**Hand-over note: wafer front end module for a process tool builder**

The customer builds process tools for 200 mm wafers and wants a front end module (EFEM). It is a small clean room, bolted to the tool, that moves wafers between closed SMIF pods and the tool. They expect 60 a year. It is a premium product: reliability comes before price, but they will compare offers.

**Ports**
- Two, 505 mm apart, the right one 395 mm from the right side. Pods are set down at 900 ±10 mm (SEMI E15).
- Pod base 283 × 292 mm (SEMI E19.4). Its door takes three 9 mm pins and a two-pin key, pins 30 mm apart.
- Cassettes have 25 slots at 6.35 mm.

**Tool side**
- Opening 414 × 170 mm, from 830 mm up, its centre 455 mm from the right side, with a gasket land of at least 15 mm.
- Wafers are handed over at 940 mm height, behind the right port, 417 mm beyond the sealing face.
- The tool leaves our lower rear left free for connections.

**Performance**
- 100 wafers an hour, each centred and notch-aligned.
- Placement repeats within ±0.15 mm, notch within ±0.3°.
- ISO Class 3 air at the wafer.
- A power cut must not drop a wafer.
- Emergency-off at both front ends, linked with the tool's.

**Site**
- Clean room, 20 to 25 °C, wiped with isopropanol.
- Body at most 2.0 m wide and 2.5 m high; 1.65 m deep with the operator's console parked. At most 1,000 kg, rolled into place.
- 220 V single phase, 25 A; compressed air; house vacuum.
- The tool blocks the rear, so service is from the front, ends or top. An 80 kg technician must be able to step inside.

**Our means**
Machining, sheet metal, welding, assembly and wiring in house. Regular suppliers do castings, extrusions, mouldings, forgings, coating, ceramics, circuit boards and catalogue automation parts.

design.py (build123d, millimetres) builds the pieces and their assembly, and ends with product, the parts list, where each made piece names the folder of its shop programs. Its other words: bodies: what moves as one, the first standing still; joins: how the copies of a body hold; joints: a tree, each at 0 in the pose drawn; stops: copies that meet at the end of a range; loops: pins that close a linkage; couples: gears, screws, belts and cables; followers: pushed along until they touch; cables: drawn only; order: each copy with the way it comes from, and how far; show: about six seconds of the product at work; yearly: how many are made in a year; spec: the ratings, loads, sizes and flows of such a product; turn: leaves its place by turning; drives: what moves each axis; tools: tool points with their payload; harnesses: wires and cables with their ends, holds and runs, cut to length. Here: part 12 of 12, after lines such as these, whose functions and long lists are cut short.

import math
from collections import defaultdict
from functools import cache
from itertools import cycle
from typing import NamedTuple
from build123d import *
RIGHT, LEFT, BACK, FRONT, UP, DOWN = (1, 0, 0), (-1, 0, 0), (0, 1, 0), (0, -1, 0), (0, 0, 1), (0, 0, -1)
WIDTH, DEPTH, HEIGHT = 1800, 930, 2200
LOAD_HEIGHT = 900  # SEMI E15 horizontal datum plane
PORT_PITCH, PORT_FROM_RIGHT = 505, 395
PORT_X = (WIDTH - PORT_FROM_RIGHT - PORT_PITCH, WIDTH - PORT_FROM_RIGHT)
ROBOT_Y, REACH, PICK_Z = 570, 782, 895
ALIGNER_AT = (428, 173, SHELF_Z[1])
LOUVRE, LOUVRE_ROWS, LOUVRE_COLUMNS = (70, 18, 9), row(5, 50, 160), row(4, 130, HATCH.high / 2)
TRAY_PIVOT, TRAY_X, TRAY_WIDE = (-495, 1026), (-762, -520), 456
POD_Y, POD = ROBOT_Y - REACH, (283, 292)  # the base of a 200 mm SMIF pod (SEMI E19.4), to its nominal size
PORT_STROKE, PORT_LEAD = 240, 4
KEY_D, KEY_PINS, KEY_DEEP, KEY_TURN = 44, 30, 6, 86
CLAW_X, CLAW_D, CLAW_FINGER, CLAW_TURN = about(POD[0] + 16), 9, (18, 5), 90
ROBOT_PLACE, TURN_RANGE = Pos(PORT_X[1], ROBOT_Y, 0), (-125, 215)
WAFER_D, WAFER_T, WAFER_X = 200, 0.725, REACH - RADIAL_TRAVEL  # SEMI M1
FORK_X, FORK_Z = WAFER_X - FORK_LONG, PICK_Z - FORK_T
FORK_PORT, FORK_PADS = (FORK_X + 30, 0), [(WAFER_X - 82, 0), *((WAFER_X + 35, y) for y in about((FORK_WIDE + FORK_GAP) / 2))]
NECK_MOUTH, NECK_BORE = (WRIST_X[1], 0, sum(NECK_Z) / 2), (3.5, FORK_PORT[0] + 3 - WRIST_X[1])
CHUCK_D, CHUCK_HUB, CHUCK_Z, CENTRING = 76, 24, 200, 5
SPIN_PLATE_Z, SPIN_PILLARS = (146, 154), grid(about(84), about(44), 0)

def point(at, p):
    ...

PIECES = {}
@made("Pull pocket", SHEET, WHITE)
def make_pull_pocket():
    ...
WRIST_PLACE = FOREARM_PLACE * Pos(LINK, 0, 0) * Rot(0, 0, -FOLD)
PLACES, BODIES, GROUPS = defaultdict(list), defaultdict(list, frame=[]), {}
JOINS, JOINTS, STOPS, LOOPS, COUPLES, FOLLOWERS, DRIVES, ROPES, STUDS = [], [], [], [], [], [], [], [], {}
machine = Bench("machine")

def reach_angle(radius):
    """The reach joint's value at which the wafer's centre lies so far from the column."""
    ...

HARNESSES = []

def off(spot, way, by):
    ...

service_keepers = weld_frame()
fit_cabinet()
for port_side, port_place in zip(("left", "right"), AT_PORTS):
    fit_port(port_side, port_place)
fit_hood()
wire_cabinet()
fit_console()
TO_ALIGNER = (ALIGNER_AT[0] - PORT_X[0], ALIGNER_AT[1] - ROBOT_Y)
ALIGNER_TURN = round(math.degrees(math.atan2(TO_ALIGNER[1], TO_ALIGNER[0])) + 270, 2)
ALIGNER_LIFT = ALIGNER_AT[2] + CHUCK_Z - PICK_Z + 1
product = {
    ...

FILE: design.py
    "pieces": PIECES,
    "bodies": dict(BODIES),
    "joins": JOINS,
    "joints": JOINTS,
    "stops": STOPS,
    "loops": LOOPS,
    "couples": COUPLES,
    "followers": FOLLOWERS,
    "drives": DRIVES,
    "tools": [
        {"on": "Fork-1", "at": point(ROBOT_PLACE * WRIST_PLACE, (WAFER_X, 0, PICK_Z)), "payload_kg": 0.5},
        *[{"on": f"Port plate-{k + 1}", "at": (x, POD_Y, LOAD_HEIGHT), "payload_kg": 2} for k, x in enumerate(PORT_X)],
        {"on": "Chuck-1", "at": point(Pos(*ALIGNER_AT), (0, 0, CHUCK_Z)), "payload_kg": 0.08},
    ],
    # Supplies, loads and the lines that reach them
    #   220 V 25 A, rear gland, 3x4: main breaker, mains filter, two busbars, four C8 breakers. After an EMO no mains leaves the cabinet:
    #     1 behind contactors 1 and 2: robot controller 1200 W, 3x1.5; power, encoder and signal cables through the chain to the robot's sockets:
    #       lift motor 200 W with brake, turn motor 150 W, reach motor 60 W, exhaust fan, grip sensor
    #     2 behind contactors 1 and 2: traverse drive, 1.5; 4x0.75 and encoder cable, screened: traverse motor 400 W; 3x0.25: two limit sensors
    #     3 contactor 3, fan 170 W, 3x0.75, through the glands in ceiling and plenum; speed from the interlock board, 3x0.25
    #     4 power supply 480 W, 1.5
    #   24 V 20 A, power supply, to the fuse blocks of the terminal strip; no wire behind a fuse bears less than that fuse:
    #     4 A: computer 2.5 A, 0.75; USB-C to the screen; Cat6 to the host socket, and to the controller and on to the traverse drive
    #     4 A: the robot controller's logic 1.5 A, 2x0.75
    #     2 A: safety relay and its expansion 1.6 A, 0.75. In: both EMO buttons, the tool's EMO and slit, door interlock, enabling switch, reset,
    #          arm drawn in, and from each port, 8x0.14: two cover switches, shut on two channels, open.
    #          Out: stop lines to robot controller and traverse drive, its safe torque off and logic supply, three contactor coils, the tool's socket,
    #          port open to the robot controller, safe torque off of each port's lift
    #     2 A: interlock board 1.3 A, 0.75: tower, four door buttons, filter fan, pressure gauge, three valves, three pressure switches,
    #          and through the safety relay's two contacts the ioniser, 0.4 A
    #     10 A: +24P, 1.5, through a 25 A pole of contactors 1 and 2 to +24S
    #   +24S, which EMO, service door and an uncovered port cut, with RS-485, 4x0.75 screened:
    #     4 A: each port board 3 A: lift servo with spring brake; behind 1 A the key motor, two claw motors at 12 V, tag reader,
    #          pod sensor, protrusion and mapping beams, three buttons
    #     2 A: aligner board 1 A: spin motor with encoder, two pushers, edge sensor
    #   Air 0.5 MPa, 100 l/min, 8 mm union: regulator, valve, switch, 6 mm tube to the ioniser
    #   Chamber pressure, 1 to 5 Pa over the room: 4 mm tube to the gauge on the upper door, whose signal trims the fan
    #   Vacuum 50 l/min, 8 mm union: regulator, two valves and switches, reducer and 4 mm tube to the chuck, 6 mm to the robot and 2 mm on to the fork
    "harnesses": HARNESSES,
    "cables": ROPES,
    "order": machine.steps,
    "show": [
        {"move": {"isolator": 90}, "seconds": 1},
        {"move": {**{f"{side} hold-down {k}": CLAW_TURN for side in ("left", "right") for k in (1, 2)},
                  "left latch key": KEY_TURN, "right latch key": KEY_TURN, "fan": 360}, "seconds": 0.4},
        {"move": {"left port lift": PORT_STROKE, "right port lift": PORT_STROKE, "turn": 180, "lift": 180, "fan": 1440}, "seconds": 1.2},
        {"move": {"reach": reach_angle(REACH)}, "seconds": 0.5},
        {"move": {"reach": 0}, "seconds": 0.5},
        {"move": {"traverse": PORT_PITCH, "turn": ALIGNER_TURN, "lift": ALIGNER_LIFT}, "seconds": 0.7},
        {"move": {"reach": reach_angle(math.hypot(*TO_ALIGNER))}, "seconds": 0.4},
        {"move": {"aligner spin": 360, "aligner x": 2, "aligner y": -2}, "seconds": 0.5},
        {"move": {"reach": 0, "aligner x": 0, "aligner y": 0}, "seconds": 0.4},
        {"move": {"traverse": 0, "turn": 0, "left port lift": 0}, "seconds": 0.7},
        {"move": {"reach": reach_angle(REACH), "right port lift": 0}, "seconds": 0.7},
    ],
    "spec": {
        "size": [WIDTH - TRAY_X[0] + LOUVRE[2], 1420, HEIGHT],  # with the console, without the lid's handles
        "grams": 880000,
        "mates": [["Wafer-1", "wafer 200"], ["ULPA filter-1", "FFU"], ["Ceiling-1", "ceiling grid"], ["Screen bracket-1", "VESA 100"],
                  ["Port plate-1", "SMIF pod 200"], ["Port plate-2", "SMIF pod 200"]],  # the places of the pod's pins and key are estimates
        "flows": [  # the gripping vacuum, from a suction cup and the chuck's face to their tubes; bar is counted below the room's pressure
            {"of": "air", "bar": 0.6, "in": point(ROBOT_PLACE * WRIST_PLACE, (*FORK_PADS[0], FORK_Z + 1)),
             "out": point(ROBOT_PLACE * WRIST_PLACE, off(NECK_MOUTH, LEFT, 10)), "bore": 0.7},
            {"of": "air", "bar": 0.6, "in": off(ALIGNER_AT, UP, CHUCK_Z - 2), "out": off(ALIGNER_AT, UP, SPIN_PLATE_Z[0] - 65), "bore": 2.5},
        ],
        "range_c": [20, 25],  # of the clean room
        "rpm": 1800,  # of the fan
        "volts": 220,
        "watts": 2300,
        "wafer": WAFER_D,
    },
}
